Kick-off: servomotor for label and packaging machines

Our customer is a specialist maker of label and packaging machines, who sells through dealers. He needs an industrial AC servomotor with built-in position feedback for his belt-driven feed axes, 3,000 a year. The works cost should stay below €420, tooling apart.

**Duty.** 10 N m continuously at low speed, 25 N m for short peaks, and 1,300 W at 1,500 rpm. The axis needs no holding brake.

**Drive.** The customer's inverter runs from 400 V and gives 6 A continuously and 12 A at peak. It supplies 5 V to the feedback, and reads sine and cosine at 1 V peak to peak with one index a turn. It also has an isolated thermistor input.

**Mounting.** IEC 60072 flange FF165, form B5, but with 11 mm holes: spigot 130 j6, four holes on a 165 mm circle. The shaft end is 24 k6 x 50, plain, with an M8 centre hole, since the pulleys clamp on.

**Loads.** The belt pulls up to 800 N across the middle of the shaft end, and 250 N may push along the shaft toward the motor. Bearings should have a rating life of 20,000 h at 1,500 rpm.

**Room.** The body must fit a 160 mm square about the shaft, and reach no more than 400 mm behind the flange face. Connections may rise to 120 mm above the shaft axis. One fitter lifts the motor into place, so 25 kg is the limit.

**Surroundings.** Halls from -15 to 40 °C, full of paper dust. Nobody will clean the motor between services. IP64 at least.

**Service.** Dealers replace bearings on a bench with ordinary workshop tools. They must not have to disconnect the supply cable or touch the winding's connections to do so.

Processes and suppliers are open.

The designer's answer:

**What the torque asks of the core**

The cost aim settles the type of motor first. A permanent-magnet motor would be shorter, but its magnets are a large bill on every unit. I have 400 mm behind the flange, so I can pay for torque in steel, copper and length. I choose a four-pole induction motor.

The core is 120 mm outside, 70 mm in the bore and 180 mm long. At 10 N m the mean shear at the bore is 10 / (2π × 0.035² × 0.18) = 7.2 kPa, which I judge reasonable without forced air. A fan would allow a smaller core, but it would draw in paper dust that nobody cleans out. Convection it is, with fins along the body.

The stator has 36 slots and a two-layer winding of twelve coil groups. Each coil has 13 turns of 1.12 mm enamelled wire, so a phase has 4 × 3 × 13 = 156 turns. At 4.5 mWb a pole and 50 Hz, the phase voltage is 4.44 × 50 × 156 × 0.9 × 0.0045 = 140 V, or 243 V between lines. With the winding's own drops I expect about 300 V. I estimate 5.1 A at 10 N m and 10 A at 25 N m, within the inverter's 6 and 12 A.

Both cores are 0.5 mm electrical steel from progressive dies, which 1.08 million sheets of each kind a year easily justify. The rotor is ground to 69.4 mm on its finished shaft, leaving a gap of 0.3 mm. Its 26 bars are skewed by one bar pitch and cast with their end rings in one shot. Blades on the rings stir the air inside, and pegs between them take balancing washers.

The cage is my largest compromise. I cast it in A380, the same alloy as the cover and box, so one die caster can supply all the pressure die castings. A380 conducts at about 25 % of copper's value, against 62 % for pure aluminium. At 10 N m the winding loses 3 × 5.1² × 2.06 = 160 W. A pure cage would lose an estimated 90 W, and A380 about 220 W. If the body can shed 250 W, the continuous torque is 10 × √(250 / 380), about 8 N m. Before release the cage must therefore be cast in 99.7 % aluminium by a second supplier, a rotor foundry, which brings the loss at 10 N m to 160 + 90 = 250 W. That leaves no margin, so a heat run at 40 °C, with paper dust on the fins, has to confirm both 10 N m at low speed and 1,300 W at 1,500 rpm, where iron and friction losses are added. The model still has the A380 cage.

**A body that grips hot steel**

A cast housing would need a large tool and thicker fins. I use a sawn extrusion of 6061-T6 with 32 fins and four corner rails. In grey iron, the 4.5 kg or so of housing and shields would weigh about 12 kg and take the motor past 25 kg.

The core is shrunk into the hot housing with a nominal 0.2 mm. Aluminium outgrows steel, and at an estimated 115 °C some 0.13 mm of that is gone. The loosest pair starts at about 0.15 mm and keeps roughly 0.02 mm. That is about 1 MPa over 67,900 mm², which at a friction of 0.1 still holds some 400 N m against the 25 N m peak. The tightest pair starts at 0.29 mm, which grows to 0.34 mm at -15 °C and pulls the wall to a mean of 69,000 × 0.34 / 120 = 195 MPa. Under the thin flat the same pull has 4.1 mm of wall instead of 6.1, which makes about 290 MPa. The alloy yields at 240 MPa, so the flat must rise by 2 mm, to 66 mm above the axis, and a softer extrusion alloy is out of the question.

The shields are A356 gravity die castings, turned on their registers and bearing seats. Four M6 tie bolts run through the rails from behind and thread into the front shield. They lie outside the O-rings, so their holes need no seals. Their shanks are reduced to 5.3 mm because the body grows more than the steel: a preload of 4.6 kN rises to about 9 kN hot. That is 9,000 / 20.1 = 450 MPa in the thread, where an 8.8 bolt yields at 640, and a full shank, being stiffer, would load the cast threads more. A 3 mm dowel at each end of the housing clocks the shields. If one took the whole peak it would carry 25 / 0.064 = 390 N, or 55 MPa in shear.

**Belt pull and a shaft that grows**

The belt acts 49.5 mm ahead of the front bearing's centre, and the bearings stand 282.5 mm apart. The front bearing therefore takes 800 × 332 / 282.5 = 940 N, plus about 30 N of rotor weight. A 6205 with 14 kN capacity lasts (14 / 0.97)³ million turns, about 33,000 h at 1,500 rpm. Bending at its 25 mm journal is 39.6 N m, or 26 MPa. Even tripled by the sharp corner at its shoulder, to 78 MPa, that is light work for C45, whose fatigue limit in bending is about 250 MPa.

The rear 6204 is located by shoulders and two circlips. The front one floats against a wave spring, so the shaft grows forward and the encoder wheel stays put. The 250 N thrust goes into the rear shield's solid shoulder, not into a circlip. With about 150 N from the wave spring, the rear bearing's equivalent load is 0.56 × 170 + 1.8 × 400 = 815 N, and at 13 kN capacity it lasts about 45,000 h. The shaft is 38 mm thick ahead of the core to keep the small air gap even. I estimate 0.065 mm of offset hot under full belt pull.

**Feedback in heat and dust**

A usual optical encoder is limited to about 100 °C, and this body may reach 115 °C. I use a steel wheel of 100 teeth, read by a magnetic field-plate sensor across 0.25 mm. A second sensor reads one notch as the index. Both sit in one holder that slides toward the shaft, so one adjustment sets both gaps. A small board amplifies the signals to 1 V.

**Connections that let the rotor out**

The terminal box stands on the housing's milled flat and stays there during service. The encoder, though, leaves with the rear shield. One casting over both would put a gasket across their joint. Instead a separate duct stands on the rear shield and plugs into the box through a ribbed rubber sleeve.

Three winding leads rise through a grommet to M4 studs. The supply enters by a screened M16 gland; the signal cable ends at a socket beside it. Three thermistors, one a phase, lie in the rear end winding and end on their own ceramic block, away from the 5 V circuit. The box, lid, duct and rear cover are A380 die castings. Flat gaskets and O-rings are FKM for the heat, squeezed by a fifth.

**Assembly and a bearing change**

The wound, varnished stator goes into the hot housing first, then the box. The rotor core is shrunk onto the shaft hot, ground and balanced. It enters from behind with the rear shield and duct attached. The front shield and tie bolts follow, then the encoder, wiring, cover and lid.

For new bearings, the dealer opens the lid, pulls the signal plug and removes the tie bolts and front shield. The rotor comes out to the rear, since its 52 mm front bearing passes the 70 mm bore. The supply and winding connections stay as they are. The rear bearing also needs the cover, the sensor holder and the encoder wheel off, after which the sensor gap is set again with a feeler gauge.

**Check against the memo**

- 10 N m continuous: missed, about 8 N m with the A380 cage.
- 1,300 W at 1,500 rpm: missed; 8 N m × 157 rad/s is about 1,260 W before iron and friction losses.
- 25 N m peak, and 6 and 12 A: to be tested; 10 A is expected at peak.
- Feedback signals and thermistor input: provided; accuracy and noise to be tested hot.
- Flange and shaft end: met, to the given sizes.
- Belt pull, thrust and 20,000 h: not yet shown. The rating gives 33,000 h at the front bearing, but the magnetic pull on an off-centre rotor is not in that figure. For 20,000 h the bearing may carry 14 / ∛1,800 = 1.15 kN, which leaves 180 N for its share of that pull. That share has to be worked out; if it is more, a 6305 must go in, with a wider hub round it. The grease life at this heat is to be tested.
- Room: met; 141 mm square, 351 mm behind the flange face with screw heads, 104 mm above the axis, or 106 mm with the higher flat.
- 25 kg: met by estimate, at about 20 kg: 12 for cores, cage and winding, 2.3 for the shaft, 4.5 for housing and shields, 1.5 for the rest.
- -15 to 40 °C, and IP64: to be tested.
- Bearing change: met by the order of dismantling.
- €420: not costed; a priced parts list, with the rotor foundry in it, is due first. The magnet-free rotor, extruded housing, toothed wheel and shared casting alloy serve it.

Two places need watching. The rear rating-plate stud hole and the two front box-screw holes leave only 1.1 mm of wall over the shrunk core. The tie bolts pull up to 9 kN hot on 10 mm of thread in cast A356. Both belong in the first heat-cycle test. The higher flat makes the walls about 3 mm, for which the stress at the holes must still be worked out; if the cast threads creep, they need steel inserts.

design.py (build123d, millimetres) builds the pieces and their assembly, and ends with product, the parts list, where each made piece names the folder of its shop programs. Its other words: bodies: what moves as one, the first standing still; joins: how the copies of a body hold; joints: a tree, each at 0 in the pose drawn; flexible: thin and springy; cables: drawn only; order: each copy with the way it comes from, and how far; show: about six seconds of the product at work; stands: false if it is held, hung or bolted down; mounted: what a wall, door or bench holds; part_of: the larger machine; in_place: wound, tied or threaded where it sits; carries: the load of its use; yearly: how many are made in a year; spec: the ratings, loads, sizes and flows of such a product; drives: what moves each axis; tools: tool points with their payload; tolerances: datums, sizes and fits that matter, by piece. Part 1 of 3:

FILE: design.py
"""Convection-cooled four-pole asynchronous servomotor, 10 N m, with a toothed-wheel encoder.

The motor lies along +y with its flange face at y = 0. Its round pieces are built along their own z, with their y up.
"""
from math import atan2, cos, degrees, hypot, pi, radians, sin, sqrt, tan

from build123d import *


# Flange, IEC 60072 FF165, form B5
FLANGE_W, FLANGE_T, FLANGE_CORNER_D = 141, 10, 186
SPIGOT_D, SPIGOT_H, SPIGOT_BAND = 130, 3.5, [-0.011, 0.014]  # j6
BOLT_CIRCLE, BOLT_HOLE = 165, 11
AXIS_H = FLANGE_W / 2
CORNERS = (45, 135, 225, 315)

# Front shield
RECESS_D, RECESS_DEPTH = 120, 6
RIBS, RIB_W, RIB_H = 8, 4.5, 3
HUB_D, LOBE_D, LOBE_AT, LOBE_BLEND, ROOT_BLEND, HUB_DRAFT = 54, 17, 30, 2.5, 1.5, 5
HUB_Y = 1.5  # the hub's face lies behind the shaft's shoulder, clear of a coupling that is drawn home
NECK_D, COLLAR_Y, LUG_D = 127, 41, 10.5
WEB_T, FRONT_ROOM_D, FRONT_HUB_D = 6, 108, 64
SEAL_D, SEAL_W, SEAL_Y = 32, 7, 3
SHAFT_WAY_D, SPRING_Y, SPRING_SEAT_D = 28, 14.6, 40
CAST_STOCK, CAST_DRAFT = 1.5, 2

# Housing
HOUSING_Y, HOUSING_L, TUBE_D = 51, 256, 132
HOUSING_END = HOUSING_Y + HOUSING_L
FIN_PITCH, FINS_A_SIDE, FIN_ROOT, FIN_TIP, FIN_REACH = 8.6, 10, 3.2, 2.2, 87
FIN_ANGLES = [(k - (FINS_A_SIDE - 1) / 2) * FIN_PITCH for k in range(FINS_A_SIDE)]
PAD_H, PAD_STOCK = 64, 0.5  # the flat top is milled true to the bore
RAIL_R, RAIL_EDGE_R = 77.5, 80.5
TIE_R, TIE_HOLE, TIE_L = 71, 6.6, 280
TIE_WAY = 7  # ISO 273 coarse: the housing's holes are left as extruded
TIE_SHANK, TIE_THREAD = 5.3, 18  # the thread is rolled on a slim shank, whose stretch keeps the clamp from -15 to 115 C
TIE_WASHER = (6.4, 11, 1.6)  # ISO 7092
DOWEL_D, DOWEL_L, DOWEL_OUT, DOWEL_PLAY, DOWEL_R = 3, 10, 4, 0.1, 64  # ISO 2338, one at each end of the housing, under a corner rail
FRONT_REGISTER_D, REAR_REGISTER_D, REGISTER_L = 117.5, 120.5, 7
REGISTER_PLAY, LEAD_IN = 0.02, 0.5  # js7 on the spigot's size then always slides into H7
CORD, GROOVE_W, GROOVE_DEPTH = 2, 2.7, 1.6  # O-rings, squeezed by a fifth

# Stator: 36 slots, two-layer lap winding
CORE_D, CORE_BORE, CORE_Y, SHEET_T, SHEETS = 120, 70, 74, 0.5, 360
CORE_L = SHEETS * SHEET_T
SHRINK_FIT = 0.2  # the housing is put on at 180 C; running at 115 C it still grips by 0.07, which carries over 1,000 N m
CORE_BAND, ROTOR_BORE_BAND = [-0.035, 0.07], [-0.035, 0.035]  # limits of the stator sheet's rim and the rotor sheet's bore, over the life of their dies
SLOTS, TOOTH_W, SLOT_MOUTH, LIP_R, SHOULDER_R, SLOT_END_R = 36, 2.75, 2.2, 35.8, 36.3, 48.3
SLOT_PITCH = 360 / SLOTS
SEAMS, SEAM_D, SEAM_ANGLE = 6, 2, 25
LINER_T, LINER_PLAY, LINER_CUFF, WEDGE_T = 0.25, 0.03, 3, 1.3  # varnish fills the play
LINING = LINER_T + LINER_PLAY
SEPARATOR_R = 44.4  # it leaves each layer 27 mm2
TURNS, WIRE_D = 13, 1.12  # 1.22 over the enamel, so the squares of 13 wires fill 71 % of their layer
COIL_D = round(WIRE_D * sqrt(TURNS), 1)  # the 13 wires of a coil are one strand of the same copper section
COIL_SPAN, GROUP_COILS, COIL_BEND = 7, 3, 4
COIL_GROUPS = SLOTS // GROUP_COILS
COIL_STRAIGHT, COIL_NOSE, COIL_TAIL = 5, 26, 34
NOSE_IN_R, NOSE_OUT_R = 41, 50
PAPER_SIZE, BAND_W, BAND_LAP = (26, 4.4), 19, 5  # phase insulation of the end windings: papers between the groups, a band between the layers
LACING_D, LACING_AT = 1.2, 15
PTC_D, PTC_L, BEAD_BED = 2.5, 8, 0.6  # varnish fills the bed under a bead

# Rotor: 26 bars, skewed by one slot
AIR_GAP, BARS = 0.3, 26
ROTOR_D, SKEW = CORE_BORE - 2 * AIR_GAP, 360 / BARS
SKIM = 0.2  # stock a side on sheets and bars, taken off true to the journals once the core is on its shaft
BAR_TOP_R, BAR_TOP_D, BAR_FOOT_R, BAR_FOOT_D, BAR_NECK = 31.7, 4.2, 23.5, 2, 1.2
END_RING_T, END_RING_L, END_RING_D, END_RING_BORE = 6, 12, 68.4, 41
BLADES, BLADE_T = 13, 2.6
PEG_D, PEG_L = 3.5, 4.5  # washers are staked on these pegs as each rotor needs them, to balance it to G 2.5

# Shaft, with an IEC 60072 end of 24 k6 x 50 and a DIN 332 centre hole M8
END_D, END_L = 24, 50
CENTRE_M, CENTRE_DEPTH, CENTRE_SINK = 8, 19, 12
FRONT_BEARING, FRONT_BEARING_Y = (25, 33.6, 52, 15), 17  # 6205: bore, inner ring, outside, width
REAR_BEARING, REAR_BEARING_Y = (20, 28.6, 47, 14), 300  # 6204
FRONT_ABUTMENT_D, SHOULDER_D, CORE_SEAT_D, WAIST_D, REAR_ABUTMENT_D, ABUTMENT_L = 31, 38, 34, 32, 26, 6
RELIEF_W, RELIEF_DEPTH = 2, 0.2  # DIN 509, before the output end's shoulder
END_FIT, JOURNAL_FIT = 0.008, 0.006  # the middles of k6 and k5
KNURL_FIT = 0.08  # the crests of the knurl are ground to this fit with the journals; it is drawn plain
TAIL_D, TAIL_Y, TAIL_L, TAIL_M, TAIL_DEPTH = 12, 318, 16, 5, 12
KEY_W, KEY_L, KEY_DEPTH = 4, 10, 2.5  # DIN 6885 A 4 x 4 x 10
SHAFT_CLIP = (19, 25, 1.2, 1.3)  # DIN 471 20: groove, outside, thickness, groove width
BORE_CLIP = (49.5, 41, 1.75, 1.85)  # DIN 472 47: groove, inside, thickness, groove width

# Rear shield and cover
REAR_L, REAR_DRAFT, FIN_DRAFT, REAR_LUG_L = 38, 1, 0.7, 8
REAR_FIN_T, REAR_FIN_FULL, REAR_FIN_END, EAR_L = 3.5, 12, 35, 17
REAR_HUB_D, REAR_HUB_L, REAR_WAY_D, REAR_ROOM_D = 60, 12, 40, 110
DECK = TAIL_Y - HOUSING_END
COVER_Y = HOUSING_END + REAR_L
COVER_D, COVER_T = 131, 4
COVER_REGISTER_D, COVER_WALL, COVER_SCREW_R, COVER_SCREW_ANGLE = 110.5, 3.4, 60.5, 30
COVER_PLAY, PRY_NOTCH, PRY_ANGLES = 0.1, (8, 5, 2), (165, 345)  # two notches for levering the cover off: width, depth, height
DIE_STOCK = 0.6

# Encoder
WHEEL_MODULE, WHEEL_TEETH, TRACK_W, WHEEL_BOSS_D, WHEEL_BOSS_L = 0.5, 100, 7, 22, 3
WHEEL_D, WHEEL_L = WHEEL_MODULE * (WHEEL_TEETH + 2), WHEEL_BOSS_L + 2 * TRACK_W
INDEX_D, INDEX_W, INDEX_DEPTH, INDEX_L, KEYWAY_TO = 48, 2, 1.5, 5.5, 7.8
WHEEL_WASHER = (5.3, 15, 2)  # DIN 7349
SENSOR_D, SENSOR_L, SENSOR_GAP = 5, 15, 0.25
SENSOR_HEAD = (8, 5.4, 3)  # across, over its two flats, long
SENSOR_HEIGHTS = (WHEEL_BOSS_L + 1.5 * TRACK_W, WHEEL_BOSS_L + TRACK_W / 2)  # the track lies outermost, where a feeler gauge reaches its gap
SENSOR_TIPS = (WHEEL_D / 2 + SENSOR_GAP, INDEX_D / 2 + SENSOR_GAP)
HOLDER_ANGLE, HOLDER_R, HOLDER_L, HOLDER_W, HOLDER_FOOT, STEM_W, STEM_H = 170, 27, 16, 30, 3.5, 9, 18
HOLDER_SCREW_X, HOLDER_SLOT, HEAD_SLOT_W = 10.5, (5.4, 3.4), SENSOR_HEAD[1] + 0.1
TONGUE_W, TONGUE_H, GUIDE_L, GUIDE_W, GUIDE_DEPTH = 9, 1.5, 26, 9.2, 2  # the holder slides toward the axis in a groove
BOARD_ANGLE, BOARD_IN_R, BOARD_OUT_R, BOARD_HALF, BOARD_T = -43, 28, 51.5, 75, 1.6
BOARD_HOLE_R, BOARD_HOLE_ANGLE, BOARD_HOLE, POST_D, POST_H = 45, 50, 3.2, 7, 3
SOCKET_R, SOCKET_DEPTH, SOCKET_H, POLE_PITCH, PLUG_L, PLUG_GRIP = 39, 7.6, 6.4, 2, 5, 0.04  # Molex Milli-Grid, two rows
OUTPUT_POLES, SENSOR_POLES = 10, 6
M3_DEPTH = 7

# Terminal box
BOX_Y, BOX_W, BOX_L, BOX_CORNER, BOX_H, LID_H = 255, 73, 94, 5, 27, 11
BOX_WALL, GLAND_WALL, BOX_FLOOR, LID_TOP = 3.5, 4.5, 3, 2.5
OUT_DRAFT, IN_DRAFT = 1, 2
GASKET_T, GASKET_GAP, GASKET_W = 2, 1.6, 3.5  # squeezed by a fifth
FOOT_D, LID_LIP = 9, 1.2  # the box's feet and the lid's lip stop the squeeze
BOX_Z = PAD_H + GASKET_GAP
LID_Z = BOX_Z + BOX_H
LID_SCREW_X, LID_SCREW_Y, LID_BOSS_D, LID_SINK_D, LID_SINK, LID_TAP = 31, 41.5, 9, 7.6, 4.4, 11
BOX_SCREW_X, BOX_SCREW_Y, BOX_TAP = 25, 31, 6.5
SEAT_H, SPOT_D, SPOT_STOCK = 4.5, 10, 0.4  # feet, screw seats and earth boss are milled bright and masked
FITTING_Y, FITTING_Z, FITTING_M, FITTING_THREAD, FITTING_FLATS, FITTING_SPOT_D = 25, 13, 16, 8, 20, 24
FITTING_X = BOX_W / 2 - 0.2
GLAND_L, SOCKET_L = 17, 21
INSERT_TURN = 60  # the socket's insert is turned until its header lies level
LEAD_AT, PASSAGE_D, PASSAGE_DEPTH, GROMMET_RIM = (-9, 30), 16, 13, (20, 2)  # a passage lets lugs and plugs through
GROMMET_L, LEAD_BORE, SIGNAL_D, SUPPLY_D = 13.5, 10, 4, 10
BLOCK_SIZE, BLOCK_AT, BLOCK_FLOOR, BOSS_D, BOSS_H = (38, 36, 12), (-10, 1), 3.5, 9, 6.5
BLOCK_SCREWS, EARTH_AT = ((-16, -11), (-4, 13)), (0, -BOX_SCREW_Y)
STUD_X, TERMINAL_Y, STUD_L = (-22, -10, 2), 1, 9
PTC_BLOCK_SIZE, PTC_BLOCK_AT, PTC_POLE_X = (18, 16, 13), (21, 2), 5.8
LUG_T, LUG_L, LUG_AXIS, STRAP_W = 0.8, 13, 1.9, 8

# Duct for the encoder cable: it stands on the rear shield, and plugs into the box when the shield goes on
DUCT_W, DUCT_Y, DUCT_H = 29, 72, 22
DUCT_FRONT, DUCT_TOP = HOUSING_END + 0.5 - BOX_Y, 2.5
DUCT_SCREW_X, DUCT_SCREW_Y, DUCT_EAR_T, DUCT_TAP, DUCT_PAD_W = 19.5, 70, 3.5, 8, 50
SLEEVE_D, SLEEVE_FIT, SLEEVE_BORE, SLEEVE_Y, SLEEVE_Z, SLEEVE_COLLAR, SLEEVE_RIB = 15, 0.08, 12, 50, 11.5, (18, 4), 0.4

# Rating plate and labels
PLATE_SIZE, PLATE_Y, PLATE_T, PLATE_HOLE, LABEL_CORNER = (20, 98), 112, 0.5, 2.2, 1
RIVET_Y, RIVET_D, RIVET_L, RIVET_DEPTH = 47, 2, 3, 3  # ISO 8746 2 x 3 grooved studs in blind holes
WARNING_SIZE, WARNING_X, ROUND_LABEL_D, ROUND_LABEL_X, LABEL_Y, LABEL_T = (42, 13), -12, 16, 20, 195, 0.3

CLEARANCE = {3: 3.4, 4: 4.5, 5: 5.5, 6: 6.6}
PITCH = {3: 0.5, 4: 0.7, 5: 0.8, 6: 1, 8: 1.25}
TAP_DRILL = {3: 2.5, 4: 3.3, 5: 4.2, 6: 5, 8: 6.8}
WASHER = {3: (3.2, 7, 0.5), 4: (4.3, 9, 0.8), 5: (5.3, 10, 1)}  # ISO 7089: bore, outside, thickness
LOCK_WASHER_T = 0.5  # DIN 137 and DIN 6798, pressed flat
SERRATED_WASHER = (4.3, 8, LOCK_WASHER_T)
ON_BASE = (Align.CENTER, Align.CENTER, Align.MIN)
HANGING = (Align.CENTER, Align.CENTER, Align.MAX)


def polar(r, angle):
    return r * cos(radians(angle)), r * sin(radians(angle))


def spun(point, angle):
    """A point of the plane, turned about the origin."""
    return polar(hypot(*point), degrees(atan2(point[1], point[0])) + angle)


def slope(angle):
    return tan(radians(angle))


def four(x, y):
    return [(x, y), (-x, y), (-x, -y), (x, -y)]


def section(points):
    """A half section to revolve about z, from (radius, z) or (radius, z, fillet)."""
    with BuildSketch(Plane.XZ) as half:
        Polygon(*[p[:2] for p in points], align=None)
        for r, z, radius in [p for p in points if len(p) == 3]:
            fillet(half.vertices().sort_by_distance((r, z, 0))[0], radius)
    return half.sketch


def tapped_section(m, depth, tip=140):
    """A blind tapped hole that goes down from z = 0: the thread, three pitches of drilled hole and the drill's point."""
    r, floor = TAP_DRILL[m] / 2, -drilled_depth(m, depth, tip)
    return section([(0, 0), (m / 2, 0), (m / 2, -depth), (r, -depth), (r, floor), (0, floor - r / slope(tip / 2))])


def drilled_depth(m, depth, tip=140):
    return round(depth + (3 if tip < 180 else 1.6) * PITCH[m], 1)


def tapped_hole(m, depth, tip=140):
    with BuildPart() as hole:
        revolve(tapped_section(m, depth, tip), Axis.Z)
    return hole.part


def register(d, z, way, play=REGISTER_PLAY):
    """Outline of a spigot for a bore d, from its shoulder at z to its tip: an O-ring groove and a lead-in."""
    r, floor, a = (d - play) / 2, d / 2 - GROOVE_DEPTH, (REGISTER_L - GROOVE_W) / 2
    steps = [(r, 0), (r, a), (floor, a), (floor, a + GROOVE_W), (r, a + GROOVE_W), (r, REGISTER_L - LEAD_IN), (r - LEAD_IN, REGISTER_L)]
    return [(radius, z + way * along) for radius, along in steps]


# ---------------------------------------------------------------- housing and shields

def fin_reach(angle):
    """Radius of a fin's tip: the fins end on the flange's square, the corner fins on a circle."""
    off_side = (angle + 45) % 90 - 45
    return min(FIN_REACH, (FLANGE_W - FIN_TIP) / 2 / cos(radians(off_side)) + FIN_TIP / 2)


# Fins of both sides and the underside, and the two upper corner fins
HOUSING_FINS = [side + a for side in (0, 180, 270) for a in FIN_ANGLES] + [90 + FIN_ANGLES[0], 90 + FIN_ANGLES[-1]]


def housing_outline(stock=0):
    """The outside of the extruded section, with stock on its flat top."""
    ear, top = 45 - FIN_ANGLES[-1], PAD_H + stock
    half = top * slope(FIN_ANGLES[-2])
    with BuildSketch() as outline:
        Circle(TUBE_D / 2)
        Polygon((0, 0), (half, top), (-half, top), align=None)
        with Locations((0, top)):
            Rectangle(2 * half, TUBE_D, align=(Align.CENTER, Align.MIN), mode=Mode.SUBTRACT)
        for angle in HOUSING_FINS:
            root, tip = CORE_D / 2, fin_reach(angle) - FIN_TIP / 2
            a, b, c, d, nose = (spun(p, angle) for p in ((root, -FIN_ROOT / 2), (tip, -FIN_TIP / 2), (tip, FIN_TIP / 2), (root, FIN_ROOT / 2), (tip + FIN_TIP / 2, 0)))
            with BuildLine():
                Polyline(c, d, a, b)
                ThreePointArc(b, nose, c)
            make_face()
        for corner in CORNERS:
            edges = [polar(RAIL_EDGE_R, corner + way * ear) for way in (-1, 1)]
            with BuildLine():
                Polyline(edges[0], (0, 0), edges[1])
                ThreePointArc(edges[1], polar(RAIL_R, corner), edges[0])
            make_face()
    return outline.sketch


def housing_bore():
    """(radius, z) of the bore: front register, shoulder, stator seat and rear register."""
    front, seat, rear, z = FRONT_REGISTER_D / 2, (CORE_D - SHRINK_FIT) / 2, REAR_REGISTER_D / 2, CORE_Y - HOUSING_Y
    return [(front + LEAD_IN, 0), (front, LEAD_IN), (front, z), (seat, z), (seat, z + CORE_L + 1), (rear, z + CORE_L + 2),
            (rear, HOUSING_L - LEAD_IN), (rear + LEAD_IN, HOUSING_L)]


def on_pad(x, y):
    """A point of the flat top in the housing's coordinates, from its place under the terminal box."""
    return -x, PAD_H, BOX_Y + y - HOUSING_Y


RIVETS = [(0, PLATE_Y + way * RIVET_Y - BOX_Y) for way in (-1, 1)]
DOWEL_AT = polar(DOWEL_R, CORNERS[2])


def dowel_hole(d, depth):
    """A blind hole that goes down from z = 0, with its lead-in."""
    with BuildPart() as hole:
        revolve(section([(0, 0), (d / 2 + 0.3, 0), (d / 2, -0.3), (d / 2, -depth), (0, -depth - d / 2 / slope(59))]), Axis.Z)
    return hole.part


def make_housing():
    box_thread, dowel_seat = tapped_hole(4, BOX_TAP, 180), dowel_hole(DOWEL_D, DOWEL_L - DOWEL_OUT + 1)
    with BuildPart() as housing:
        extrude(housing_outline(), HOUSING_L)
        revolve(section([(0, 0), *housing_bore(), (0, HOUSING_L)]), Axis.Z, mode=Mode.SUBTRACT)
        with PolarLocations(TIE_R, 4, CORNERS[0]):
            Cylinder(TIE_WAY / 2, HOUSING_L, align=ON_BASE, mode=Mode.SUBTRACT)
        with Locations(*[Plane(on_pad(*p), z_dir=(0, 1, 0)) for p in four(BOX_SCREW_X, BOX_SCREW_Y)]):
            add(box_thread, mode=Mode.SUBTRACT)
        with Locations(Plane(on_pad(*LEAD_AT), z_dir=(0, 1, 0))):
            Hole(PASSAGE_D / 2, PASSAGE_DEPTH)
        with Locations(Plane((*DOWEL_AT, 0), z_dir=(0, 0, -1)), Plane((*DOWEL_AT, HOUSING_L))):
            add(dowel_seat, mode=Mode.SUBTRACT)
        with Locations(*[Plane(on_pad(*p), z_dir=(0, 1, 0)) for p in RIVETS]):
            Hole(RIVET_D / 2, RIVET_DEPTH)
    return housing.part


def lug_outline(grow=0):
    """The four corner lugs of a shield."""
    with BuildSketch() as lugs:
        with PolarLocations(TIE_R - LUG_D / 2, 4, CORNERS[0]):
            SlotCenterToCenter(LUG_D, LUG_D + 2 * grow)
    return lugs.sketch


FRONT_HUB_END = FRONT_BEARING_Y + FRONT_BEARING[3] + 2


def flange_rib():
    """With a round back, and blends that run out in the floor of the recess."""
    top, floor, root = RECESS_DEPTH - RIB_H, RECESS_DEPTH + 0.1, RIB_W / 2 + 0.6
    half = [(RIB_W / 2, top), (root, floor), (root + 2 * ROOT_BLEND, floor), (root + 2 * ROOT_BLEND, floor + 1)]
    with BuildPart() as rib:
        with BuildSketch(Plane.YZ.offset(HUB_D / 2 - 1)):
            Polygon(*half, *[(-y, z) for y, z in reversed(half)], align=None)
            fillet(vertices().group_by(Axis.Y)[1].sort_by(Axis.X)[1:3], ROOT_BLEND)
            fillet(vertices().group_by(Axis.Y)[0], ROOT_BLEND)
        extrude(amount=(RECESS_D - HUB_D) / 2 + 2)
    return rib.part


def lobed_hub():
    """As cast: four lobes blended into the hub, and all blended into a piece of the recess's floor."""
    grow = (RECESS_DEPTH - HUB_Y) * slope(HUB_DRAFT)
    with BuildPart() as hub:
        with BuildSketch(Plane.XY.offset(RECESS_DEPTH)):
            Circle(HUB_D / 2 + grow)
            with PolarLocations(LOBE_AT, 4):
                Circle(LOBE_D / 2 + grow)
            fillet([v for v in vertices() if hypot(v.X, v.Y) < LOBE_AT], LOBE_BLEND)
        extrude(amount=HUB_Y - CAST_STOCK - RECESS_DEPTH, taper=HUB_DRAFT)
        with Locations((0, 0, RECESS_DEPTH)):
            Cylinder(LOBE_AT + LOBE_D, 1, align=ON_BASE)
        fillet(hub.faces().filter_by(Axis.Z).sort_by(Axis.Z)[1].inner_wires()[0].edges(), ROOT_BLEND)
        Cylinder(SEAL_D / 2, 3 * RECESS_DEPTH, mode=Mode.SUBTRACT)
    return hub.part


def front_shield_casting():
    """The front shield as it leaves the die, which parts at the back of the flange."""
    s, k = CAST_STOCK, slope(CAST_DRAFT)
    web, collar_end, tip, hub_end = RECESS_DEPTH + WEB_T, HOUSING_Y + s, HOUSING_Y + REGISTER_L + s, FRONT_HUB_END + s
    collar_r = lambda z: TUBE_D / 2 + (COLLAR_Y - z) * k
    core_r, rib, hub = SHAFT_WAY_D / 2 - s, flange_rib(), lobed_hub()
    with BuildPart() as casting:
        with BuildSketch(Plane.XY.offset(FLANGE_T + s)):
            Rectangle(FLANGE_W + 2 * s * k, FLANGE_W + 2 * s * k)
            Circle(FLANGE_CORNER_D / 2, mode=Mode.INTERSECT)
        extrude(amount=-FLANGE_T - 2 * s, taper=CAST_DRAFT)
        extrude(lug_outline((COLLAR_Y - FLANGE_T) * k).moved(Pos(0, 0, FLANGE_T)), collar_end - FLANGE_T, taper=CAST_DRAFT)
        Cylinder(NECK_D / 2 - 1, 2 * tip, mode=Mode.SUBTRACT)
        revolve(section([
            (core_r, FLANGE_T), (core_r + (FLANGE_T - HUB_Y + s) * k, HUB_Y - s), (HUB_D / 2 - 1, HUB_Y - s), (HUB_D / 2 - 1, RECESS_DEPTH),
            (RECESS_D / 2 - 0.7, RECESS_DEPTH, 3), (RECESS_D / 2, -SPIGOT_H - s), (SPIGOT_D / 2 + s, -SPIGOT_H - s), (SPIGOT_D / 2 + s + 0.2, -s, 1.6),
            (SPIGOT_D / 2 + 3.6, -s), (collar_r(FLANGE_T), FLANGE_T), (collar_r(collar_end), collar_end), (FRONT_REGISTER_D / 2 + s + 0.3, collar_end, 2), (FRONT_REGISTER_D / 2 + s, tip),
            (FRONT_ROOM_D / 2, tip), (FRONT_ROOM_D / 2 - (tip - web) * k, web, 3), (FRONT_HUB_D / 2 + (hub_end - web) * k, web, 3), (FRONT_HUB_D / 2, hub_end),
            (core_r + (hub_end - FLANGE_T) * k, hub_end)]), Axis.Z)
        add(hub)
        with PolarLocations(0, RIBS):
            add(rib)
    return casting.part


def front_shield_bore():
    """(radius, z) of the hub's bore: seal seat, shaft way, spring seat and bearing seat."""
    seal, way, relief, seat = SEAL_D / 2, SHAFT_WAY_D / 2, SPRING_SEAT_D / 2, FRONT_BEARING[2] / 2 + 0.005
    return [(seal + LEAD_IN, HUB_Y), (seal, HUB_Y + LEAD_IN), (seal, SEAL_Y + SEAL_W), (way, SEAL_Y + SEAL_W), (way, SPRING_Y - 1), (relief, SPRING_Y - 1), (relief, SPRING_Y),
            (seat, SPRING_Y), (seat, FRONT_HUB_END - LEAD_IN), (seat + LEAD_IN, FRONT_HUB_END)]


def make_front_shield():
    far, tip, spigot = FLANGE_CORNER_D, HOUSING_Y + REGISTER_L, SPIGOT_D / 2
    inner_wall, hub_wall = FRONT_ROOM_D / 2 - 4, FRONT_HUB_D / 2 + 3
    dowel_way = dowel_hole(DOWEL_D + DOWEL_PLAY, DOWEL_OUT + 1)
    with BuildPart() as shield:
        add(front_shield_casting())
        # Turned all over its faces, neck, registers and bore
        revolve(section([
            (0, HUB_Y), (RECESS_D / 2 - 4, HUB_Y), (RECESS_D / 2 - 4, -SPIGOT_H), (spigot - LEAD_IN, -SPIGOT_H), (spigot, LEAD_IN - SPIGOT_H), (spigot, 0), (far, 0),
            (far, -2 * SPIGOT_H), (0, -2 * SPIGOT_H)]), Axis.Z, mode=Mode.SUBTRACT)
        revolve(section([(NECK_D / 2, FLANGE_T), (far, FLANGE_T), (far, COLLAR_Y), (NECK_D / 2, COLLAR_Y)]), Axis.Z, mode=Mode.SUBTRACT)
        revolve(section([(far, HOUSING_Y), *register(FRONT_REGISTER_D, HOUSING_Y, 1), (inner_wall, tip), (inner_wall, tip + 5), (far, tip + 5)]), Axis.Z, mode=Mode.SUBTRACT)
        revolve(section([(0, HUB_Y), *front_shield_bore(), (hub_wall, FRONT_HUB_END), (hub_wall, tip), (0, tip)]), Axis.Z, mode=Mode.SUBTRACT)
        with PolarLocations(BOLT_CIRCLE / 2, 4, CORNERS[0]):
            Cylinder(BOLT_HOLE / 2, FLANGE_T, align=ON_BASE, mode=Mode.SUBTRACT)
        with Locations((0, 0, COLLAR_Y)), PolarLocations(TIE_R, 4, CORNERS[0]):
            Cylinder(6 / 2, HOUSING_Y - COLLAR_Y, align=ON_BASE, mode=Mode.SUBTRACT)
        with Locations((*DOWEL_AT, HOUSING_Y)):
            add(dowel_way, mode=Mode.SUBTRACT)
    return shield.part


HOLDER_SCREWS = [spun((HOLDER_R + HOLDER_L / 2, way * HOLDER_SCREW_X), HOLDER_ANGLE) for way in (-1, 1)]
BOARD_SCREWS = [polar(BOARD_HOLE_R, BOARD_ANGLE + way * BOARD_HOLE_ANGLE) for way in (-1, 1)]
SIGNAL_HOLE_Z, DUCT_SCREW_Z = (BOX_Y + y - HOUSING_END for y in (DUCT_Y, DUCT_SCREW_Y))


def rear_fin(reach, full, end, foot):
    """One radial fin of the rear shield along +x: at its full height to z = full, then curving down to the radius foot at z = end."""
    lean, root = slope(REAR_DRAFT), COVER_REGISTER_D / 2 + 4
    with BuildPart() as fin:
        with BuildSketch(Plane.XZ):
            knee = (reach - (full + CAST_STOCK) * lean, full)
            with BuildLine():
                Polyline((foot, end), (root, end), (root, -CAST_STOCK), (reach, -CAST_STOCK), knee)
                TangentArc(knee, (foot, end), tangent=(-2 * lean, 1))
            make_face()
        extrude(amount=REAR_FIN_T, both=True)
        with BuildSketch(Plane.YZ):
            thick = REAR_FIN_T / 2
            thin = thick - (end + CAST_STOCK) * slope(FIN_DRAFT)
            Polygon((-thick, -CAST_STOCK), (thick, -CAST_STOCK), (thin, end), (-thin, end), align=None)
        extrude(amount=FIN_REACH + 1, mode=Mode.INTERSECT)
    return fin.part


def rear_shield_casting():
    """The rear shield as it leaves the die, which parts at the face toward the housing."""
    s, k = CAST_STOCK, slope(CAST_DRAFT)
    tip, hub_tip, end, web, deck = -REGISTER_L - s, -REAR_HUB_L - s, REAR_L + s, WEB_T - s, DECK + s
    core_r, room_r = REAR_WAY_D / 2 - s, COVER_REGISTER_D / 2 - s
    tube_r = lambda z: TUBE_D / 2 - z * slope(REAR_DRAFT)
    fins, foot = [], tube_r(REAR_FIN_END) - 0.5
    for angle in HOUSING_FINS:
        reach = fin_reach(angle) - 0.6
        shape = (EAR_L - 4, EAR_L, reach - 4) if fin_reach(angle) == FIN_REACH else (REAR_FIN_FULL, REAR_FIN_END, foot)
        fins.append(rear_fin(reach, *shape).rotate(Axis.Z, angle))
    for angle in (*FIN_ANGLES[1:3], *FIN_ANGLES[-3:-1]):
        fins.append(rear_fin(PAD_H / cos(radians(angle)), REAR_FIN_FULL, REAR_FIN_END, foot).rotate(Axis.Z, 90 + angle))
    with BuildPart() as casting:
        revolve(section([
            (core_r, -s), (core_r + REAR_HUB_L * k, hub_tip), (REAR_HUB_D / 2, hub_tip), (REAR_HUB_D / 2 + REAR_HUB_L * k, -s, 3),
            (REAR_ROOM_D / 2 - REGISTER_L * k, -s, 3), (REAR_ROOM_D / 2, tip), (REAR_REGISTER_D / 2 + s, tip), (REAR_REGISTER_D / 2 + s + 0.3, -s, 2),
            (tube_r(-s), -s), (tube_r(end), end), (room_r + 0.5, end), (room_r + 0.5 - (end - web) * k, web, 2),
            (REAR_HUB_D / 2 - 2.7, web, 3), (REAR_HUB_D / 2 - 3, deck), (core_r + (deck + s) * k, deck)]), Axis.Z)
        add(fins)
        with BuildSketch(Plane.XY.offset(-s)):
            ear = 45 - FIN_ANGLES[-1]
            for corner in CORNERS:
                Polygon(polar(TUBE_D / 2 - 2, corner - ear), polar(RAIL_R, corner - ear), polar(RAIL_R, corner + ear), polar(TUBE_D / 2 - 2, corner + ear), align=None)
        extrude(amount=REAR_LUG_L + 2 * s, taper=CAST_DRAFT)
        # Pads for the duct and the sensor holder, and posts for the board
        with BuildSketch(Plane.XY.offset(-s)):
            with Locations((0, PAD_H + s)):
                Rectangle(DUCT_PAD_W, 7, align=(Align.CENTER, Align.MAX))
        extrude(amount=REAR_L + 2 * s, taper=REAR_DRAFT)
        with BuildSketch(Plane.XY.offset(web - 1)):
            with PolarLocations(HOLDER_R + HOLDER_L / 2 - 2, 1, HOLDER_ANGLE):
                RectangleRounded(HOLDER_L + 4, HOLDER_W, 4)
        extrude(amount=deck - web + 1, taper=CAST_DRAFT)
        with Locations(*[(*p, web - 1) for p in BOARD_SCREWS]):
            Cone(POST_D / 2 + 0.5, POST_D / 2, deck + POST_H - web + 1, align=ON_BASE)
    return casting.part


def rear_shield_bore():
    """(radius, z) of the hub's bore: circlip groove, bearing seat, shoulder and shaft way."""
    seat, z, groove = REAR_BEARING[2] / 2, REAR_BEARING_Y - HOUSING_END, BORE_CLIP[0] / 2
    return [(seat + LEAD_IN, -REAR_HUB_L), (seat, LEAD_IN - REAR_HUB_L), (seat, z - BORE_CLIP[3]), (groove, z - BORE_CLIP[3]), (groove, z), (seat, z),
            (seat, z + REAR_BEARING[3]), (REAR_WAY_D / 2, z + REAR_BEARING[3]), (REAR_WAY_D / 2, DECK)]


def make_rear_shield():
    far, ring, r = FLANGE_CORNER_D, REAR_ROOM_D / 2 - 5, COVER_REGISTER_D / 2
    m3, m4, duct_thread = tapped_hole(3, M3_DEPTH), tapped_hole(4, LID_TAP), tapped_hole(4, DUCT_TAP)
    dowel_way, (notch_w, notch_depth, notch_h) = dowel_hole(DOWEL_D + DOWEL_PLAY, DOWEL_OUT + 1), PRY_NOTCH
    with BuildPart() as shield:
        add(rear_shield_casting())
        # Turned: register, hub and bearing seat from the front; rim and cover bore from behind
        revolve(section([
            (far, 0), *register(REAR_REGISTER_D, 0, -1), (ring, -REGISTER_L), (ring, -REAR_HUB_L), *rear_shield_bore(), (0, DECK),
            (0, -2 * REAR_HUB_L), (far, -2 * REAR_HUB_L)]), Axis.Z, mode=Mode.SUBTRACT)
        revolve(section([
            (0, REAR_L - REGISTER_L - 1), (r, REAR_L - REGISTER_L - 1), (r, REAR_L - LEAD_IN), (r + LEAD_IN, REAR_L), (far, REAR_L),
            (far, REAR_L + 5), (0, REAR_L + 5)]), Axis.Z, mode=Mode.SUBTRACT)
        # Milled: deck, guide, posts, bolt seats, pry notches and the flat under the duct
        with BuildSketch(Plane.XY.offset(DECK)):
            Circle(REAR_HUB_D / 2)
            with PolarLocations(HOLDER_R + HOLDER_L / 2, 1, HOLDER_ANGLE):
                Rectangle(HOLDER_L + 2, HOLDER_W + 2)
        extrude(amount=2 * CAST_STOCK, mode=Mode.SUBTRACT)
        with BuildSketch(Plane.XY.offset(DECK)):
            with PolarLocations(HOLDER_R + HOLDER_L / 2, 1, HOLDER_ANGLE):
                RectangleRounded(GUIDE_L, GUIDE_W, 4)
        extrude(amount=-GUIDE_DEPTH, mode=Mode.SUBTRACT)
        with BuildSketch(Plane.XY.offset(REAR_L)):
            for angle in PRY_ANGLES:
                with PolarLocations(COVER_D / 2, 1, angle):
                    SlotOverall(2 * notch_depth, notch_w)
        extrude(amount=-notch_h, mode=Mode.SUBTRACT)
        with Locations(*[(*p, DECK + POST_H) for p in BOARD_SCREWS]):
            Cylinder(POST_D / 2 + 1, 2 * CAST_STOCK, align=ON_BASE, mode=Mode.SUBTRACT)
            add(m3, mode=Mode.SUBTRACT)
        with Locations(*[(*p, DECK) for p in HOLDER_SCREWS]):
            add(m3, mode=Mode.SUBTRACT)
        with Locations((0, 0, REAR_LUG_L)), PolarLocations(TIE_R, 4, CORNERS[0]):
            Cylinder(6, REAR_L, align=ON_BASE, mode=Mode.SUBTRACT)
            Cylinder(TIE_HOLE / 2, REAR_LUG_L, align=HANGING, mode=Mode.SUBTRACT)
        with Locations((0, PAD_H, 0)):
            Box(DUCT_PAD_W + 4, 5, REAR_L, align=(Align.CENTER, Align.MIN, Align.MIN), mode=Mode.SUBTRACT)
        with Locations((0, 0, REAR_L)), PolarLocations(COVER_SCREW_R, 4, COVER_SCREW_ANGLE):
            add(m4, mode=Mode.SUBTRACT)
        with Locations(Plane((0, PAD_H, SIGNAL_HOLE_Z), z_dir=(0, 1, 0))):
            Hole(PASSAGE_D / 2, PASSAGE_DEPTH)
        with Locations(*[Plane((way * DUCT_SCREW_X, PAD_H, DUCT_SCREW_Z), z_dir=(0, 1, 0)) for way in (-1, 1)]):
            add(duct_thread, mode=Mode.SUBTRACT)
        with Locations(Plane((*DOWEL_AT, 0), z_dir=(0, 0, -1))):
            add(dowel_way, mode=Mode.SUBTRACT)
    return shield.part


def rear_cover_casting():
    s, r, k = DIE_STOCK, COVER_REGISTER_D / 2, slope(IN_DRAFT)
    inside, tip = r - COVER_WALL, -REGISTER_L - DIE_STOCK
    with BuildPart() as casting:
        revolve(section([
            (0, COVER_T), (COVER_D / 2 - 0.2, COVER_T, 1), (COVER_D / 2, -s), (r + s + 0.3, -s, 0.8), (r + s, tip), (inside, tip),
            (inside + 2 * tip * k, COVER_T - 3, 1.5), (0, COVER_T - 3)]), Axis.Z)
    return casting.part


def make_rear_cover():
    ring = COVER_REGISTER_D / 2 - 2 * COVER_WALL
    with BuildPart() as cover:
        add(rear_cover_casting())
        revolve(section([(COVER_D, 0), *register(COVER_REGISTER_D, 0, -1, COVER_PLAY), (ring, -REGISTER_L), (ring, -2 * REGISTER_L), (COVER_D, -2 * REGISTER_L)]), Axis.Z, mode=Mode.SUBTRACT)
        with PolarLocations(COVER_SCREW_R, 4, COVER_SCREW_ANGLE):
            Cylinder(CLEARANCE[4] / 2, COVER_T, align=ON_BASE, mode=Mode.SUBTRACT)
    return cover.part


# ---------------------------------------------------------------- stator

SLOT_LEAN = SLOT_PITCH / 2


def slot_half(r):
    """Half the width of a stator slot at r along its middle."""
    return r * slope(SLOT_LEAN) - TOOTH_W / 2 / cos(radians(SLOT_LEAN))


def slot_seat(radius):
    """Where a round of this radius lies between the flanks of a slot."""
    return (radius + TOOTH_W / 2) / sin(radians(SLOT_LEAN))


SLOT_END_D = 2 * slot_half(SLOT_END_R) * cos(radians(SLOT_LEAN))
INNER_LAYER_R = slot_seat(COIL_D / 2 + LINING)
OUTER_LAYER_R = SLOT_END_R + SLOT_END_D / 2 - LINING - COIL_D / 2


def slot_shape(inset, start):
    """The slot along +x from the radius start to its round end, less inset all round."""
    r = SLOT_END_D / 2 - inset
    x, y = SLOT_END_R - r * sin(radians(SLOT_LEAN)), r * cos(radians(SLOT_LEAN))
    half = slot_half(start) - inset / cos(radians(SLOT_LEAN))
    with BuildSketch() as slot:
        with BuildLine():
            Polyline((x, y), (start, half), (start, -half), (x, -y))
            ThreePointArc((x, -y), (SLOT_END_R + r, 0), (x, y))
        make_face()
    return slot.sketch


def stator_slot():
    half, mouth = slot_half(SHOULDER_R), CORE_BORE / 2 - 1
    with BuildSketch() as slot:
        add(slot_shape(0, SHOULDER_R))
        Polygon((mouth, -SLOT_MOUTH / 2), (LIP_R, -SLOT_MOUTH / 2), (SHOULDER_R, -half), (SHOULDER_R, half), (LIP_R, SLOT_MOUTH / 2), (mouth, SLOT_MOUTH / 2), align=None)
    return slot.sketch


def make_stator_sheet():
    """With six notches for the weld seams, each behind a tooth."""
    slot = stator_slot()
    with BuildPart() as sheet:
        with BuildSketch():
            Circle(CORE_D / 2)
            Circle(CORE_BORE / 2, mode=Mode.SUBTRACT)
            with PolarLocations(0, SLOTS):
                add(slot, mode=Mode.SUBTRACT)
            with PolarLocations(CORE_D / 2, SEAMS, SEAM_ANGLE):
                Circle(SEAM_D / 2, mode=Mode.SUBTRACT)
        extrude(amount=SHEET_T)
    return sheet.part


LINER_FROM, LINER_L = SHOULDER_R + 0.1, CORE_L + 2 * LINER_CUFF
SEPARATOR_L = LINER_L + 2 * BAND_LAP


def liner_section():
    with BuildSketch() as film:
        add(slot_shape(LINER_PLAY, LINER_FROM))
        add(slot_shape(LINING, LINER_FROM - 1), mode=Mode.SUBTRACT)
    return film.sketch


def make_slot_liner():
    with BuildPart() as liner:
        extrude(liner_section(), LINER_L)
    return liner.part


def wedge_outline():
    """The wedge lies between the liner's legs, behind the tooth tips."""
    foot = SHOULDER_R - 0.25
    side = [(r, slot_half(r) - LINING / cos(radians(SLOT_LEAN))) for r in (foot, foot + WEDGE_T)]
    return [*[(x, -y) for x, y in side], *reversed(side)]


def make_slot_wedge():
    with BuildPart() as wedge:
        with BuildSketch():
            Polygon(*wedge_outline(), align=None)
        extrude(amount=LINER_L)
    return wedge.part


def make_layer_separator():
    """Lies between the two coil sides of a slot, which may belong to different phases, and laps over the band at each end."""
    with BuildPart() as strip:
        with BuildSketch():
            Rectangle(2 * (slot_half(SEPARATOR_R) - LINING), SEPARATOR_L)
        extrude(amount=LINER_T)
    return strip.part


def coil_corners():
    """Corners of the strand's middle line through a group of three lap coils; the core lies from z = 0 to CORE_L, and both tails point to the rear."""
    at = lambda r, slot, z: (*polar(r, slot * SLOT_PITCH), z)
    back = (COIL_SPAN - 1) / 2
    front_knee, front_nose, rear_knee, rear_nose = -COIL_STRAIGHT, -COIL_NOSE, CORE_L + COIL_STRAIGHT, CORE_L + COIL_NOSE
    points = [at(NOSE_IN_R, back, CORE_L + COIL_TAIL)]
    for n in range(GROUP_COILS):
        points += [
            at(NOSE_IN_R, n + back, rear_nose), at(INNER_LAYER_R, n, rear_knee), at(INNER_LAYER_R, n, front_knee),
            at(NOSE_IN_R, n + COIL_SPAN / 2, front_nose), at(NOSE_OUT_R, n + COIL_SPAN / 2, front_nose),
            at(OUTER_LAYER_R, n + COIL_SPAN, front_knee), at(OUTER_LAYER_R, n + COIL_SPAN, rear_knee), at(NOSE_OUT_R, n + COIL_SPAN - back, rear_nose)]
    return [*points, at(NOSE_OUT_R, GROUP_COILS - 1 + COIL_SPAN - back, CORE_L + COIL_TAIL)]


def make_coil_group():
    corners = coil_corners()
    with BuildPart() as coils:
        with BuildLine() as middle:
            FilletPolyline(*corners, radius=COIL_BEND)
        with BuildSketch(Plane.XY.offset(corners[0][2])):
            with Locations(corners[0][:2]):
                Circle(COIL_D / 2)
        sweep(path=middle.wire())
    return coils.part


# The four slanted legs of a coil, by the numbers of their knee and nose among its corners
REAR_INNER, FRONT_INNER, FRONT_OUTER, REAR_OUTER = (2, 1), (3, 4), (6, 5), (7, 8)


def leg(corners, shift=0):
    """Knee and nose of a slanted leg of the first coil, or of the coil so many slots on."""
    return [Vector(coil_corners()[k]).rotate(Axis.Z, shift * SLOT_PITCH) for k in corners]


def between_legs(corners, shift):
    """The plane midway between that leg and the next, with x along them and z from the one to the other."""
    (a, b), (c, d) = leg(corners, shift), leg(corners, shift + 1)
    across = (b - a).cross(d - c).normalized()
    return Plane((a + b + c + d) / 4, x_dir=b - a + d - c, z_dir=across if across.dot(c - a) > 0 else -across)


def make_phase_paper():
    """Lies between the legs of two neighbouring coil groups, which belong to different phases."""
    with BuildPart() as paper:
        with BuildSketch():
            RectangleRounded(*PAPER_SIZE, 1)
        extrude(amount=LINER_T)
    return paper.part


def make_layer_band():
    """Carries the layer separators on through an end winding, where the phases of the two layers cross."""
    with BuildPart() as band:
        with BuildSketch():
            Circle(SEPARATOR_R)
            Circle(SEPARATOR_R - LINER_T, mode=Mode.SUBTRACT)
        extrude(amount=BAND_W)
    return band.part


def make_lacing(front):
    """A cord round the outer layer of an end winding, LACING_AT from the core."""
    knee, nose = leg(FRONT_OUTER if front else REAR_OUTER)
    strand = knee + (nose - knee) * ((LACING_AT - COIL_STRAIGHT) / (COIL_NOSE - COIL_STRAIGHT))
    with BuildPart() as cord:
        Torus(hypot(strand.X, strand.Y) + (COIL_D + LACING_D) / 2, LACING_D / 2)
    return cord.part


def make_thermistor():
    """In its insulating sleeve."""
    with BuildPart() as bead:
        Cylinder(PTC_D / 2, PTC_L)
    return bead.part


# ---------------------------------------------------------------- rotor

def bar_shape(to):
    """A rotor slot along +x: a pear with a neck that runs out to the radius to."""
    lean = degrees(atan2((BAR_TOP_D - BAR_FOOT_D) / 2, sqrt((BAR_TOP_R - BAR_FOOT_R) ** 2 - (BAR_TOP_D - BAR_FOOT_D) ** 2 / 4)))
    on = lambda r, d, angle: (r + polar(d / 2, angle)[0], polar(d / 2, angle)[1])
    neck = degrees(atan2(BAR_NECK, sqrt(BAR_TOP_D ** 2 - BAR_NECK ** 2)))
    with BuildSketch() as bar:
        with BuildLine():
            ThreePointArc(*[on(BAR_FOOT_R, BAR_FOOT_D, a) for a in (90 + lean, 180, 270 - lean)])
            for way in (-1, 1):
                Line(on(BAR_FOOT_R, BAR_FOOT_D, way * (90 + lean)), on(BAR_TOP_R, BAR_TOP_D, way * (90 + lean)))
                ThreePointArc(*[on(BAR_TOP_R, BAR_TOP_D, way * a) for a in (90 + lean, 60, neck)])
            Polyline(on(BAR_TOP_R, BAR_TOP_D, neck), (to, BAR_NECK / 2), (to, -BAR_NECK / 2), on(BAR_TOP_R, BAR_TOP_D, -neck))
        make_face()
    return bar.sketch


def make_rotor_sheet(stock=0):
    slot = bar_shape(ROTOR_D / 2 + 1)
    with BuildPart() as sheet:
        with BuildSketch():
            Circle(ROTOR_D / 2 + stock)
            Circle(CORE_SEAT_D / 2, mode=Mode.SUBTRACT)
            with PolarLocations(0, BARS):
                add(slot, mode=Mode.SUBTRACT)
        extrude(amount=SHEET_T)
    return sheet.part


def skewed(sketch):
    """A section carried through the core's length with the rotor's skew."""
    return Solid.extrude_linear_with_rotation(sketch.face(), (0, 0, 0), (0, 0, CORE_L), SKEW)


def end_ring():
    """A short-circuit ring on z = 0, with blades that stir the air and balancing pegs between them."""
    bore, rim, k = END_RING_BORE / 2, END_RING_D / 2, slope(3)
    with BuildPart() as ring:
        revolve(section([(bore, 0), (rim, 0), (rim, END_RING_T), (bore + END_RING_T * k, END_RING_T, 1)]), Axis.Z)
        with BuildSketch(Plane.XY.offset(END_RING_T)):
            with PolarLocations((bore + rim) / 2 + 0.3, BLADES):
                SlotOverall(rim - bore - 3, BLADE_T)
        extrude(amount=END_RING_L - END_RING_T, taper=3)
        with Locations((0, 0, END_RING_T)), PolarLocations(rim - 5, BLADES, 180 / BLADES):
            Cone(PEG_D / 2, PEG_D / 2 - PEG_L * k, PEG_L, align=ON_BASE)
    return ring.part


END_RINGS = (Rot(180, 0, 0) * Rot(0, 0, 180 / BARS), Pos(0, 0, CORE_L) * Rot(0, 0, 180 / BARS))


def make_rotor_cage():
    bar, ring = skewed(bar_shape(ROTOR_D / 2 - 0.02)), end_ring()
    with BuildPart() as cage:
        with PolarLocations(0, BARS):
            add(bar)
        with Locations(*END_RINGS):
            add(ring)
    return cage.part

def shaft_outline():
    """(radius, z) from the tip to the tail; z = 0 is the flange face."""
    front, seat, rear, tail = (FRONT_BEARING[0] + JOURNAL_FIT) / 2, (CORE_SEAT_D + KNURL_FIT) / 2, (REAR_BEARING[0] + JOURNAL_FIT) / 2, TAIL_D / 2 - 0.01
    shoulder, core_end, groove = FRONT_BEARING_Y + FRONT_BEARING[3], CORE_Y + CORE_L, REAR_BEARING_Y + REAR_BEARING[3]
    c, end, output = LEAD_IN, TAIL_Y + TAIL_L, (END_D + END_FIT) / 2
    body, neck = shoulder + ABUTMENT_L, REAR_BEARING_Y - ABUTMENT_L
    return [
        (output - 1, -END_L), (output, 1 - END_L), (output, -RELIEF_W), (output - RELIEF_DEPTH, -RELIEF_W), (output - RELIEF_DEPTH, 0), (front, 0), (front, shoulder),
        (FRONT_ABUTMENT_D / 2 - c, shoulder), (FRONT_ABUTMENT_D / 2, shoulder + c), (FRONT_ABUTMENT_D / 2, body), (SHOULDER_D / 2, body + 4),
        (SHOULDER_D / 2, CORE_Y), (seat, CORE_Y), (seat, core_end + 1), (WAIST_D / 2, core_end + 4), (WAIST_D / 2, neck - 3), (REAR_ABUTMENT_D / 2, neck),
        (REAR_ABUTMENT_D / 2, REAR_BEARING_Y - c), (REAR_ABUTMENT_D / 2 - c, REAR_BEARING_Y), (rear, REAR_BEARING_Y),
        (rear, groove), (SHAFT_CLIP[0] / 2, groove), (SHAFT_CLIP[0] / 2, groove + SHAFT_CLIP[3]), (rear, groove + SHAFT_CLIP[3]),
        (rear, TAIL_Y - c), (rear - c, TAIL_Y), (tail, TAIL_Y), (tail, end - c), (tail - c, end)]


KEY_Y = TAIL_Y + TAIL_L / 2


def make_shaft():
    centre, tail_thread = tapped_hole(CENTRE_M, CENTRE_DEPTH), tapped_hole(TAIL_M, TAIL_DEPTH)
    with BuildPart() as shaft:
        revolve(section([(0, -END_L), *shaft_outline(), (0, TAIL_Y + TAIL_L)]), Axis.Z)
        for face, hole, sink in ((Plane((0, 0, -END_L), z_dir=(0, 0, -1)), centre, CENTRE_SINK), (Plane.XY.offset(TAIL_Y + TAIL_L), tail_thread, TAIL_M + 1.5)):
            with Locations(face):
                add(hole, mode=Mode.SUBTRACT)
                Cone(0, sink / 2, sink / 2 / slope(30), align=HANGING, mode=Mode.SUBTRACT)
        with BuildSketch(Plane((TAIL_D / 2 - KEY_DEPTH, 0, KEY_Y), x_dir=(0, 0, 1), z_dir=(1, 0, 0))):
            SlotOverall(KEY_L, KEY_W)
        extrude(amount=KEY_W, mode=Mode.SUBTRACT)
    return shaft.part


# ---------------------------------------------------------------- encoder

def wheel_teeth():
    """Corners of the toothed track; at 100 teeth the involute flanks are straight within 0.01."""
    m, r, points = WHEEL_MODULE, WHEEL_MODULE * WHEEL_TEETH / 2, []
    for n in range(WHEEL_TEETH):
        for height, way in ((-1.25, -1), (1, -1), (1, 1), (-1.25, 1)):
            points.append(spun((r + height * m, way * m * (pi / 4 - height * slope(20))), n * 360 / WHEEL_TEETH))
    return points


def make_encoder_wheel():
    bore, c = TAIL_D / 2, LEAD_IN
    with BuildPart() as wheel:
        with BuildSketch(Plane.XY.offset(WHEEL_L - TRACK_W)):
            Polygon(*wheel_teeth(), align=None)
        extrude(amount=TRACK_W)
        Cylinder(WHEEL_BOSS_D / 2, WHEEL_BOSS_L, align=ON_BASE)
        with Locations((0, 0, WHEEL_BOSS_L)):
            Cylinder(INDEX_D / 2, TRACK_W, align=ON_BASE)
        revolve(section([(0, 0), (bore + c, 0), (bore, c), (bore, WHEEL_L), (0, WHEEL_L)]), Axis.Z, mode=Mode.SUBTRACT)
        Box(KEYWAY_TO, KEY_W, WHEEL_L, align=(Align.MIN, Align.CENTER, Align.MIN), mode=Mode.SUBTRACT)
        # The index: one notch in the collar
        with BuildSketch(Plane.XY.offset(WHEEL_BOSS_L)):
            with Locations((INDEX_D / 2, 0)):
                SlotOverall(2 * INDEX_DEPTH, INDEX_W)
        extrude(amount=INDEX_L, mode=Mode.SUBTRACT)
    return wheel.part


def holder_outline():
    """(y, z) of the holder's section: tongue, foot and stem."""
    half = [(TONGUE_W / 2, -TONGUE_H), (TONGUE_W / 2, 0), (HOLDER_W / 2, 0), (HOLDER_W / 2, HOLDER_FOOT), (STEM_W / 2, HOLDER_FOOT), (STEM_W / 2, STEM_H)]
    return half + [(-y, z) for y, z in reversed(half)]


HEAD_SEATS = [(tip + SENSOR_L - HOLDER_R, z) for tip, z in zip(SENSOR_TIPS, SENSOR_HEIGHTS)]


def make_sensor_holder():
    """Each sensor's head lies in a cross slot: the flanks clock it to the teeth, and the floors make both gaps alike."""
    with BuildPart() as holder:
        with BuildSketch(Plane.YZ):
            Polygon(*holder_outline(), align=None)
            with Locations(*[(0, z) for z in SENSOR_HEIGHTS]):
                Circle(SENSOR_D / 2 + 0.05, mode=Mode.SUBTRACT)
        extrude(amount=HOLDER_L)
        with Locations(*[(x, 0, z) for x, z in HEAD_SEATS]):
            Box(HOLDER_L, HOLDER_W, HEAD_SLOT_W, align=(Align.MIN, Align.CENTER, Align.CENTER), mode=Mode.SUBTRACT)
        with BuildSketch():
            with Locations((HOLDER_L / 2, -HOLDER_SCREW_X), (HOLDER_L / 2, HOLDER_SCREW_X)):
                SlotOverall(*HOLDER_SLOT)
        extrude(amount=HOLDER_FOOT, mode=Mode.SUBTRACT)
    return holder.part


def make_sensor():
    """Its tip lies at z = 0; the flats of its head are square to the teeth."""
    head_d, flats, head_l = SENSOR_HEAD
    with BuildPart() as sensor:
        Cylinder(SENSOR_D / 2, SENSOR_L, align=ON_BASE)
        with BuildSketch(Plane.XY.offset(SENSOR_L)):
            Circle(head_d / 2)
            Rectangle(flats, head_d, mode=Mode.INTERSECT)
        extrude(amount=head_l)
    return sensor.part


def make_encoder_board():
    """A sector round the wheel, with its middle along +y."""
    with BuildPart() as board:
        with BuildSketch():
            with BuildLine():
                for r in (BOARD_IN_R, BOARD_OUT_R):
                    CenterArc((0, 0), r, 90 - BOARD_HALF, 2 * BOARD_HALF)
                for way in (-1, 1):
                    Line(polar(BOARD_IN_R, 90 + way * BOARD_HALF), polar(BOARD_OUT_R, 90 + way * BOARD_HALF))
            make_face()
            with Locations(*[polar(BOARD_HOLE_R, 90 + way * BOARD_HOLE_ANGLE) for way in (-1, 1)]):
                Circle(BOARD_HOLE / 2, mode=Mode.SUBTRACT)
        extrude(amount=BOARD_T)
    return board.part


def plug_outline(poles, grip=0):
    """Section of a two-row plug, with its keying rib; grip is how much it is thicker than its socket."""
    with BuildSketch() as plug:
        Rectangle(POLE_PITCH * poles / 2 + 0.2 + grip, 2 * POLE_PITCH + 0.2 + grip)
        with Locations((0, POLE_PITCH + 0.2)):
            Rectangle(POLE_PITCH, 0.8)
    return plug.sketch


def make_board_socket(poles):
    """Its mouth lies at z = 0, and the board under its -y side."""
    with BuildPart() as socket:
        Box(POLE_PITCH * poles / 2 + 2.6, SOCKET_H, SOCKET_DEPTH, align=HANGING)
        extrude(plug_outline(poles), -PLUG_L, mode=Mode.SUBTRACT)
    return socket.part


def make_plug(poles):
    with BuildPart() as plug:
        extrude(plug_outline(poles, PLUG_GRIP), -PLUG_L)
        extrude(plug_outline(poles, 0.2), 2)
    return plug.part


# ---------------------------------------------------------------- terminal box

def box_plan(grow=0):
    with BuildSketch() as plan:
        RectangleRounded(BOX_W + 2 * grow, BOX_L + 2 * grow, BOX_CORNER + grow)
    return plan.sketch


def duct_plan(inset=0):
    """The duct behind the box, from its flat front to its round end."""
    half, front = DUCT_W / 2 + 0.4 - inset, DUCT_FRONT + inset
    with BuildSketch() as plan:
        with BuildLine():
            Polyline((-half, DUCT_Y), (-half, front), (half, front), (half, DUCT_Y))
            ThreePointArc((half, DUCT_Y), (0, DUCT_Y + half), (-half, DUCT_Y))
        make_face()
        fillet(plan.vertices().group_by(Axis.Y)[0], max(4 - inset, 2))
    return plan.sketch


def room_plan(wall, gland_wall, boss_d, inset=0):
    """The inside of box and lid, round the four corner bosses."""
    with BuildSketch() as plan:
        with Locations(((wall - gland_wall) / 2, 0)):
            walls = Rectangle(BOX_W - wall - gland_wall - 2 * inset, BOX_L - 2 * wall - 2 * inset).bounding_box()
        with Locations(*four(LID_SCREW_X + boss_d / 2, LID_SCREW_Y + boss_d / 2)):
            RectangleRounded(2 * (boss_d + inset), 2 * (boss_d + inset), boss_d / 2 - 1.5 + inset, mode=Mode.SUBTRACT)
        fillet([v for v in plan.vertices() if min(v.X - walls.min.X, walls.max.X - v.X, walls.max.Y - abs(v.Y)) < 0.01], 1.2)
    return plan.sketch


def room(wall, gland_wall, boss_d, depth):
    """That inside with its draft, from its mouth at z = 0 to its floor at z = depth."""
    with BuildPart() as hollow:
        floor = room_plan(wall, gland_wall, boss_d, abs(depth) * slope(IN_DRAFT))
        loft([room_plan(wall, gland_wall, boss_d).face(), floor.face().moved(Pos(0, 0, depth))], ruled=True)
        fillet(hollow.edges().group_by(Axis.Z)[0 if depth < 0 else -1], 0.9)
    return hollow.part


BOX_GROW = BOX_H * slope(OUT_DRAFT)


def duct_body(inset, height, draft):
    with BuildPart() as body:
        extrude(duct_plan(inset), height, taper=draft)
        fillet(body.edges().group_by(Axis.Z)[-1], 1)
    return body.part


def duct_room():
    """The hollow of the duct, open below"""
    return duct_body(BOX_WALL, DUCT_H - DUCT_TOP, IN_DRAFT)


DUCT_SCREWS = [(way * DUCT_SCREW_X, DUCT_SCREW_Y) for way in (-1, 1)]


def duct_casting():
    outside, inside = duct_body(0, DUCT_H, OUT_DRAFT), duct_room()
    with BuildPart() as duct:
        add(outside)
        with BuildSketch():
            with Locations((0, DUCT_SCREW_Y)):
                SlotCenterToCenter(2 * DUCT_SCREW_X, FOOT_D + 1)
        extrude(amount=DUCT_EAR_T, taper=IN_DRAFT)
        with Locations(*DUCT_SCREWS):
            Cone(FOOT_D / 2 - 0.6, FOOT_D / 2 - 0.3, GASKET_GAP, align=HANGING)
        add(inside, mode=Mode.SUBTRACT)
    return duct.part


def make_duct():
    with BuildPart() as duct:
        add(duct_casting())
        with Locations(*DUCT_SCREWS):
            Cylinder(CLEARANCE[4] / 2, 2 * DUCT_EAR_T, mode=Mode.SUBTRACT)
        with Locations(Plane((0, DUCT_FRONT, SLEEVE_Z), z_dir=(0, -1, 0))):
            Hole(SLEEVE_D / 2, 2 * BOX_WALL)
    return duct.part


def make_duct_gasket():
    with BuildPart() as gasket:
        with BuildSketch():
            add(duct_plan())
            add(duct_plan(BOX_WALL + 0.5), mode=Mode.SUBTRACT)
        extrude(amount=GASKET_T)
    return gasket.part


def make_duct_sleeve():
    """Joins duct and box: a collar between their walls, and a ribbed spigot in each"""
    r, (collar_d, collar_l) = (SLEEVE_D + SLEEVE_FIT) / 2, SLEEVE_COLLAR
    z = collar_l / 2
    half = [(collar_d / 2, z), (r, z), (r, z + 1.2), (r + SLEEVE_RIB, z + 1.8), (r + SLEEVE_RIB, z + 2.6), (r - 0.4, z + 5), (SLEEVE_BORE / 2, z + 5)]
    with BuildPart() as sleeve:
        revolve(section(half + [(radius, -along) for radius, along in reversed(half)]), Axis.Z)
    return sleeve.part


BOX_SCREWS = four(BOX_SCREW_X, BOX_SCREW_Y)
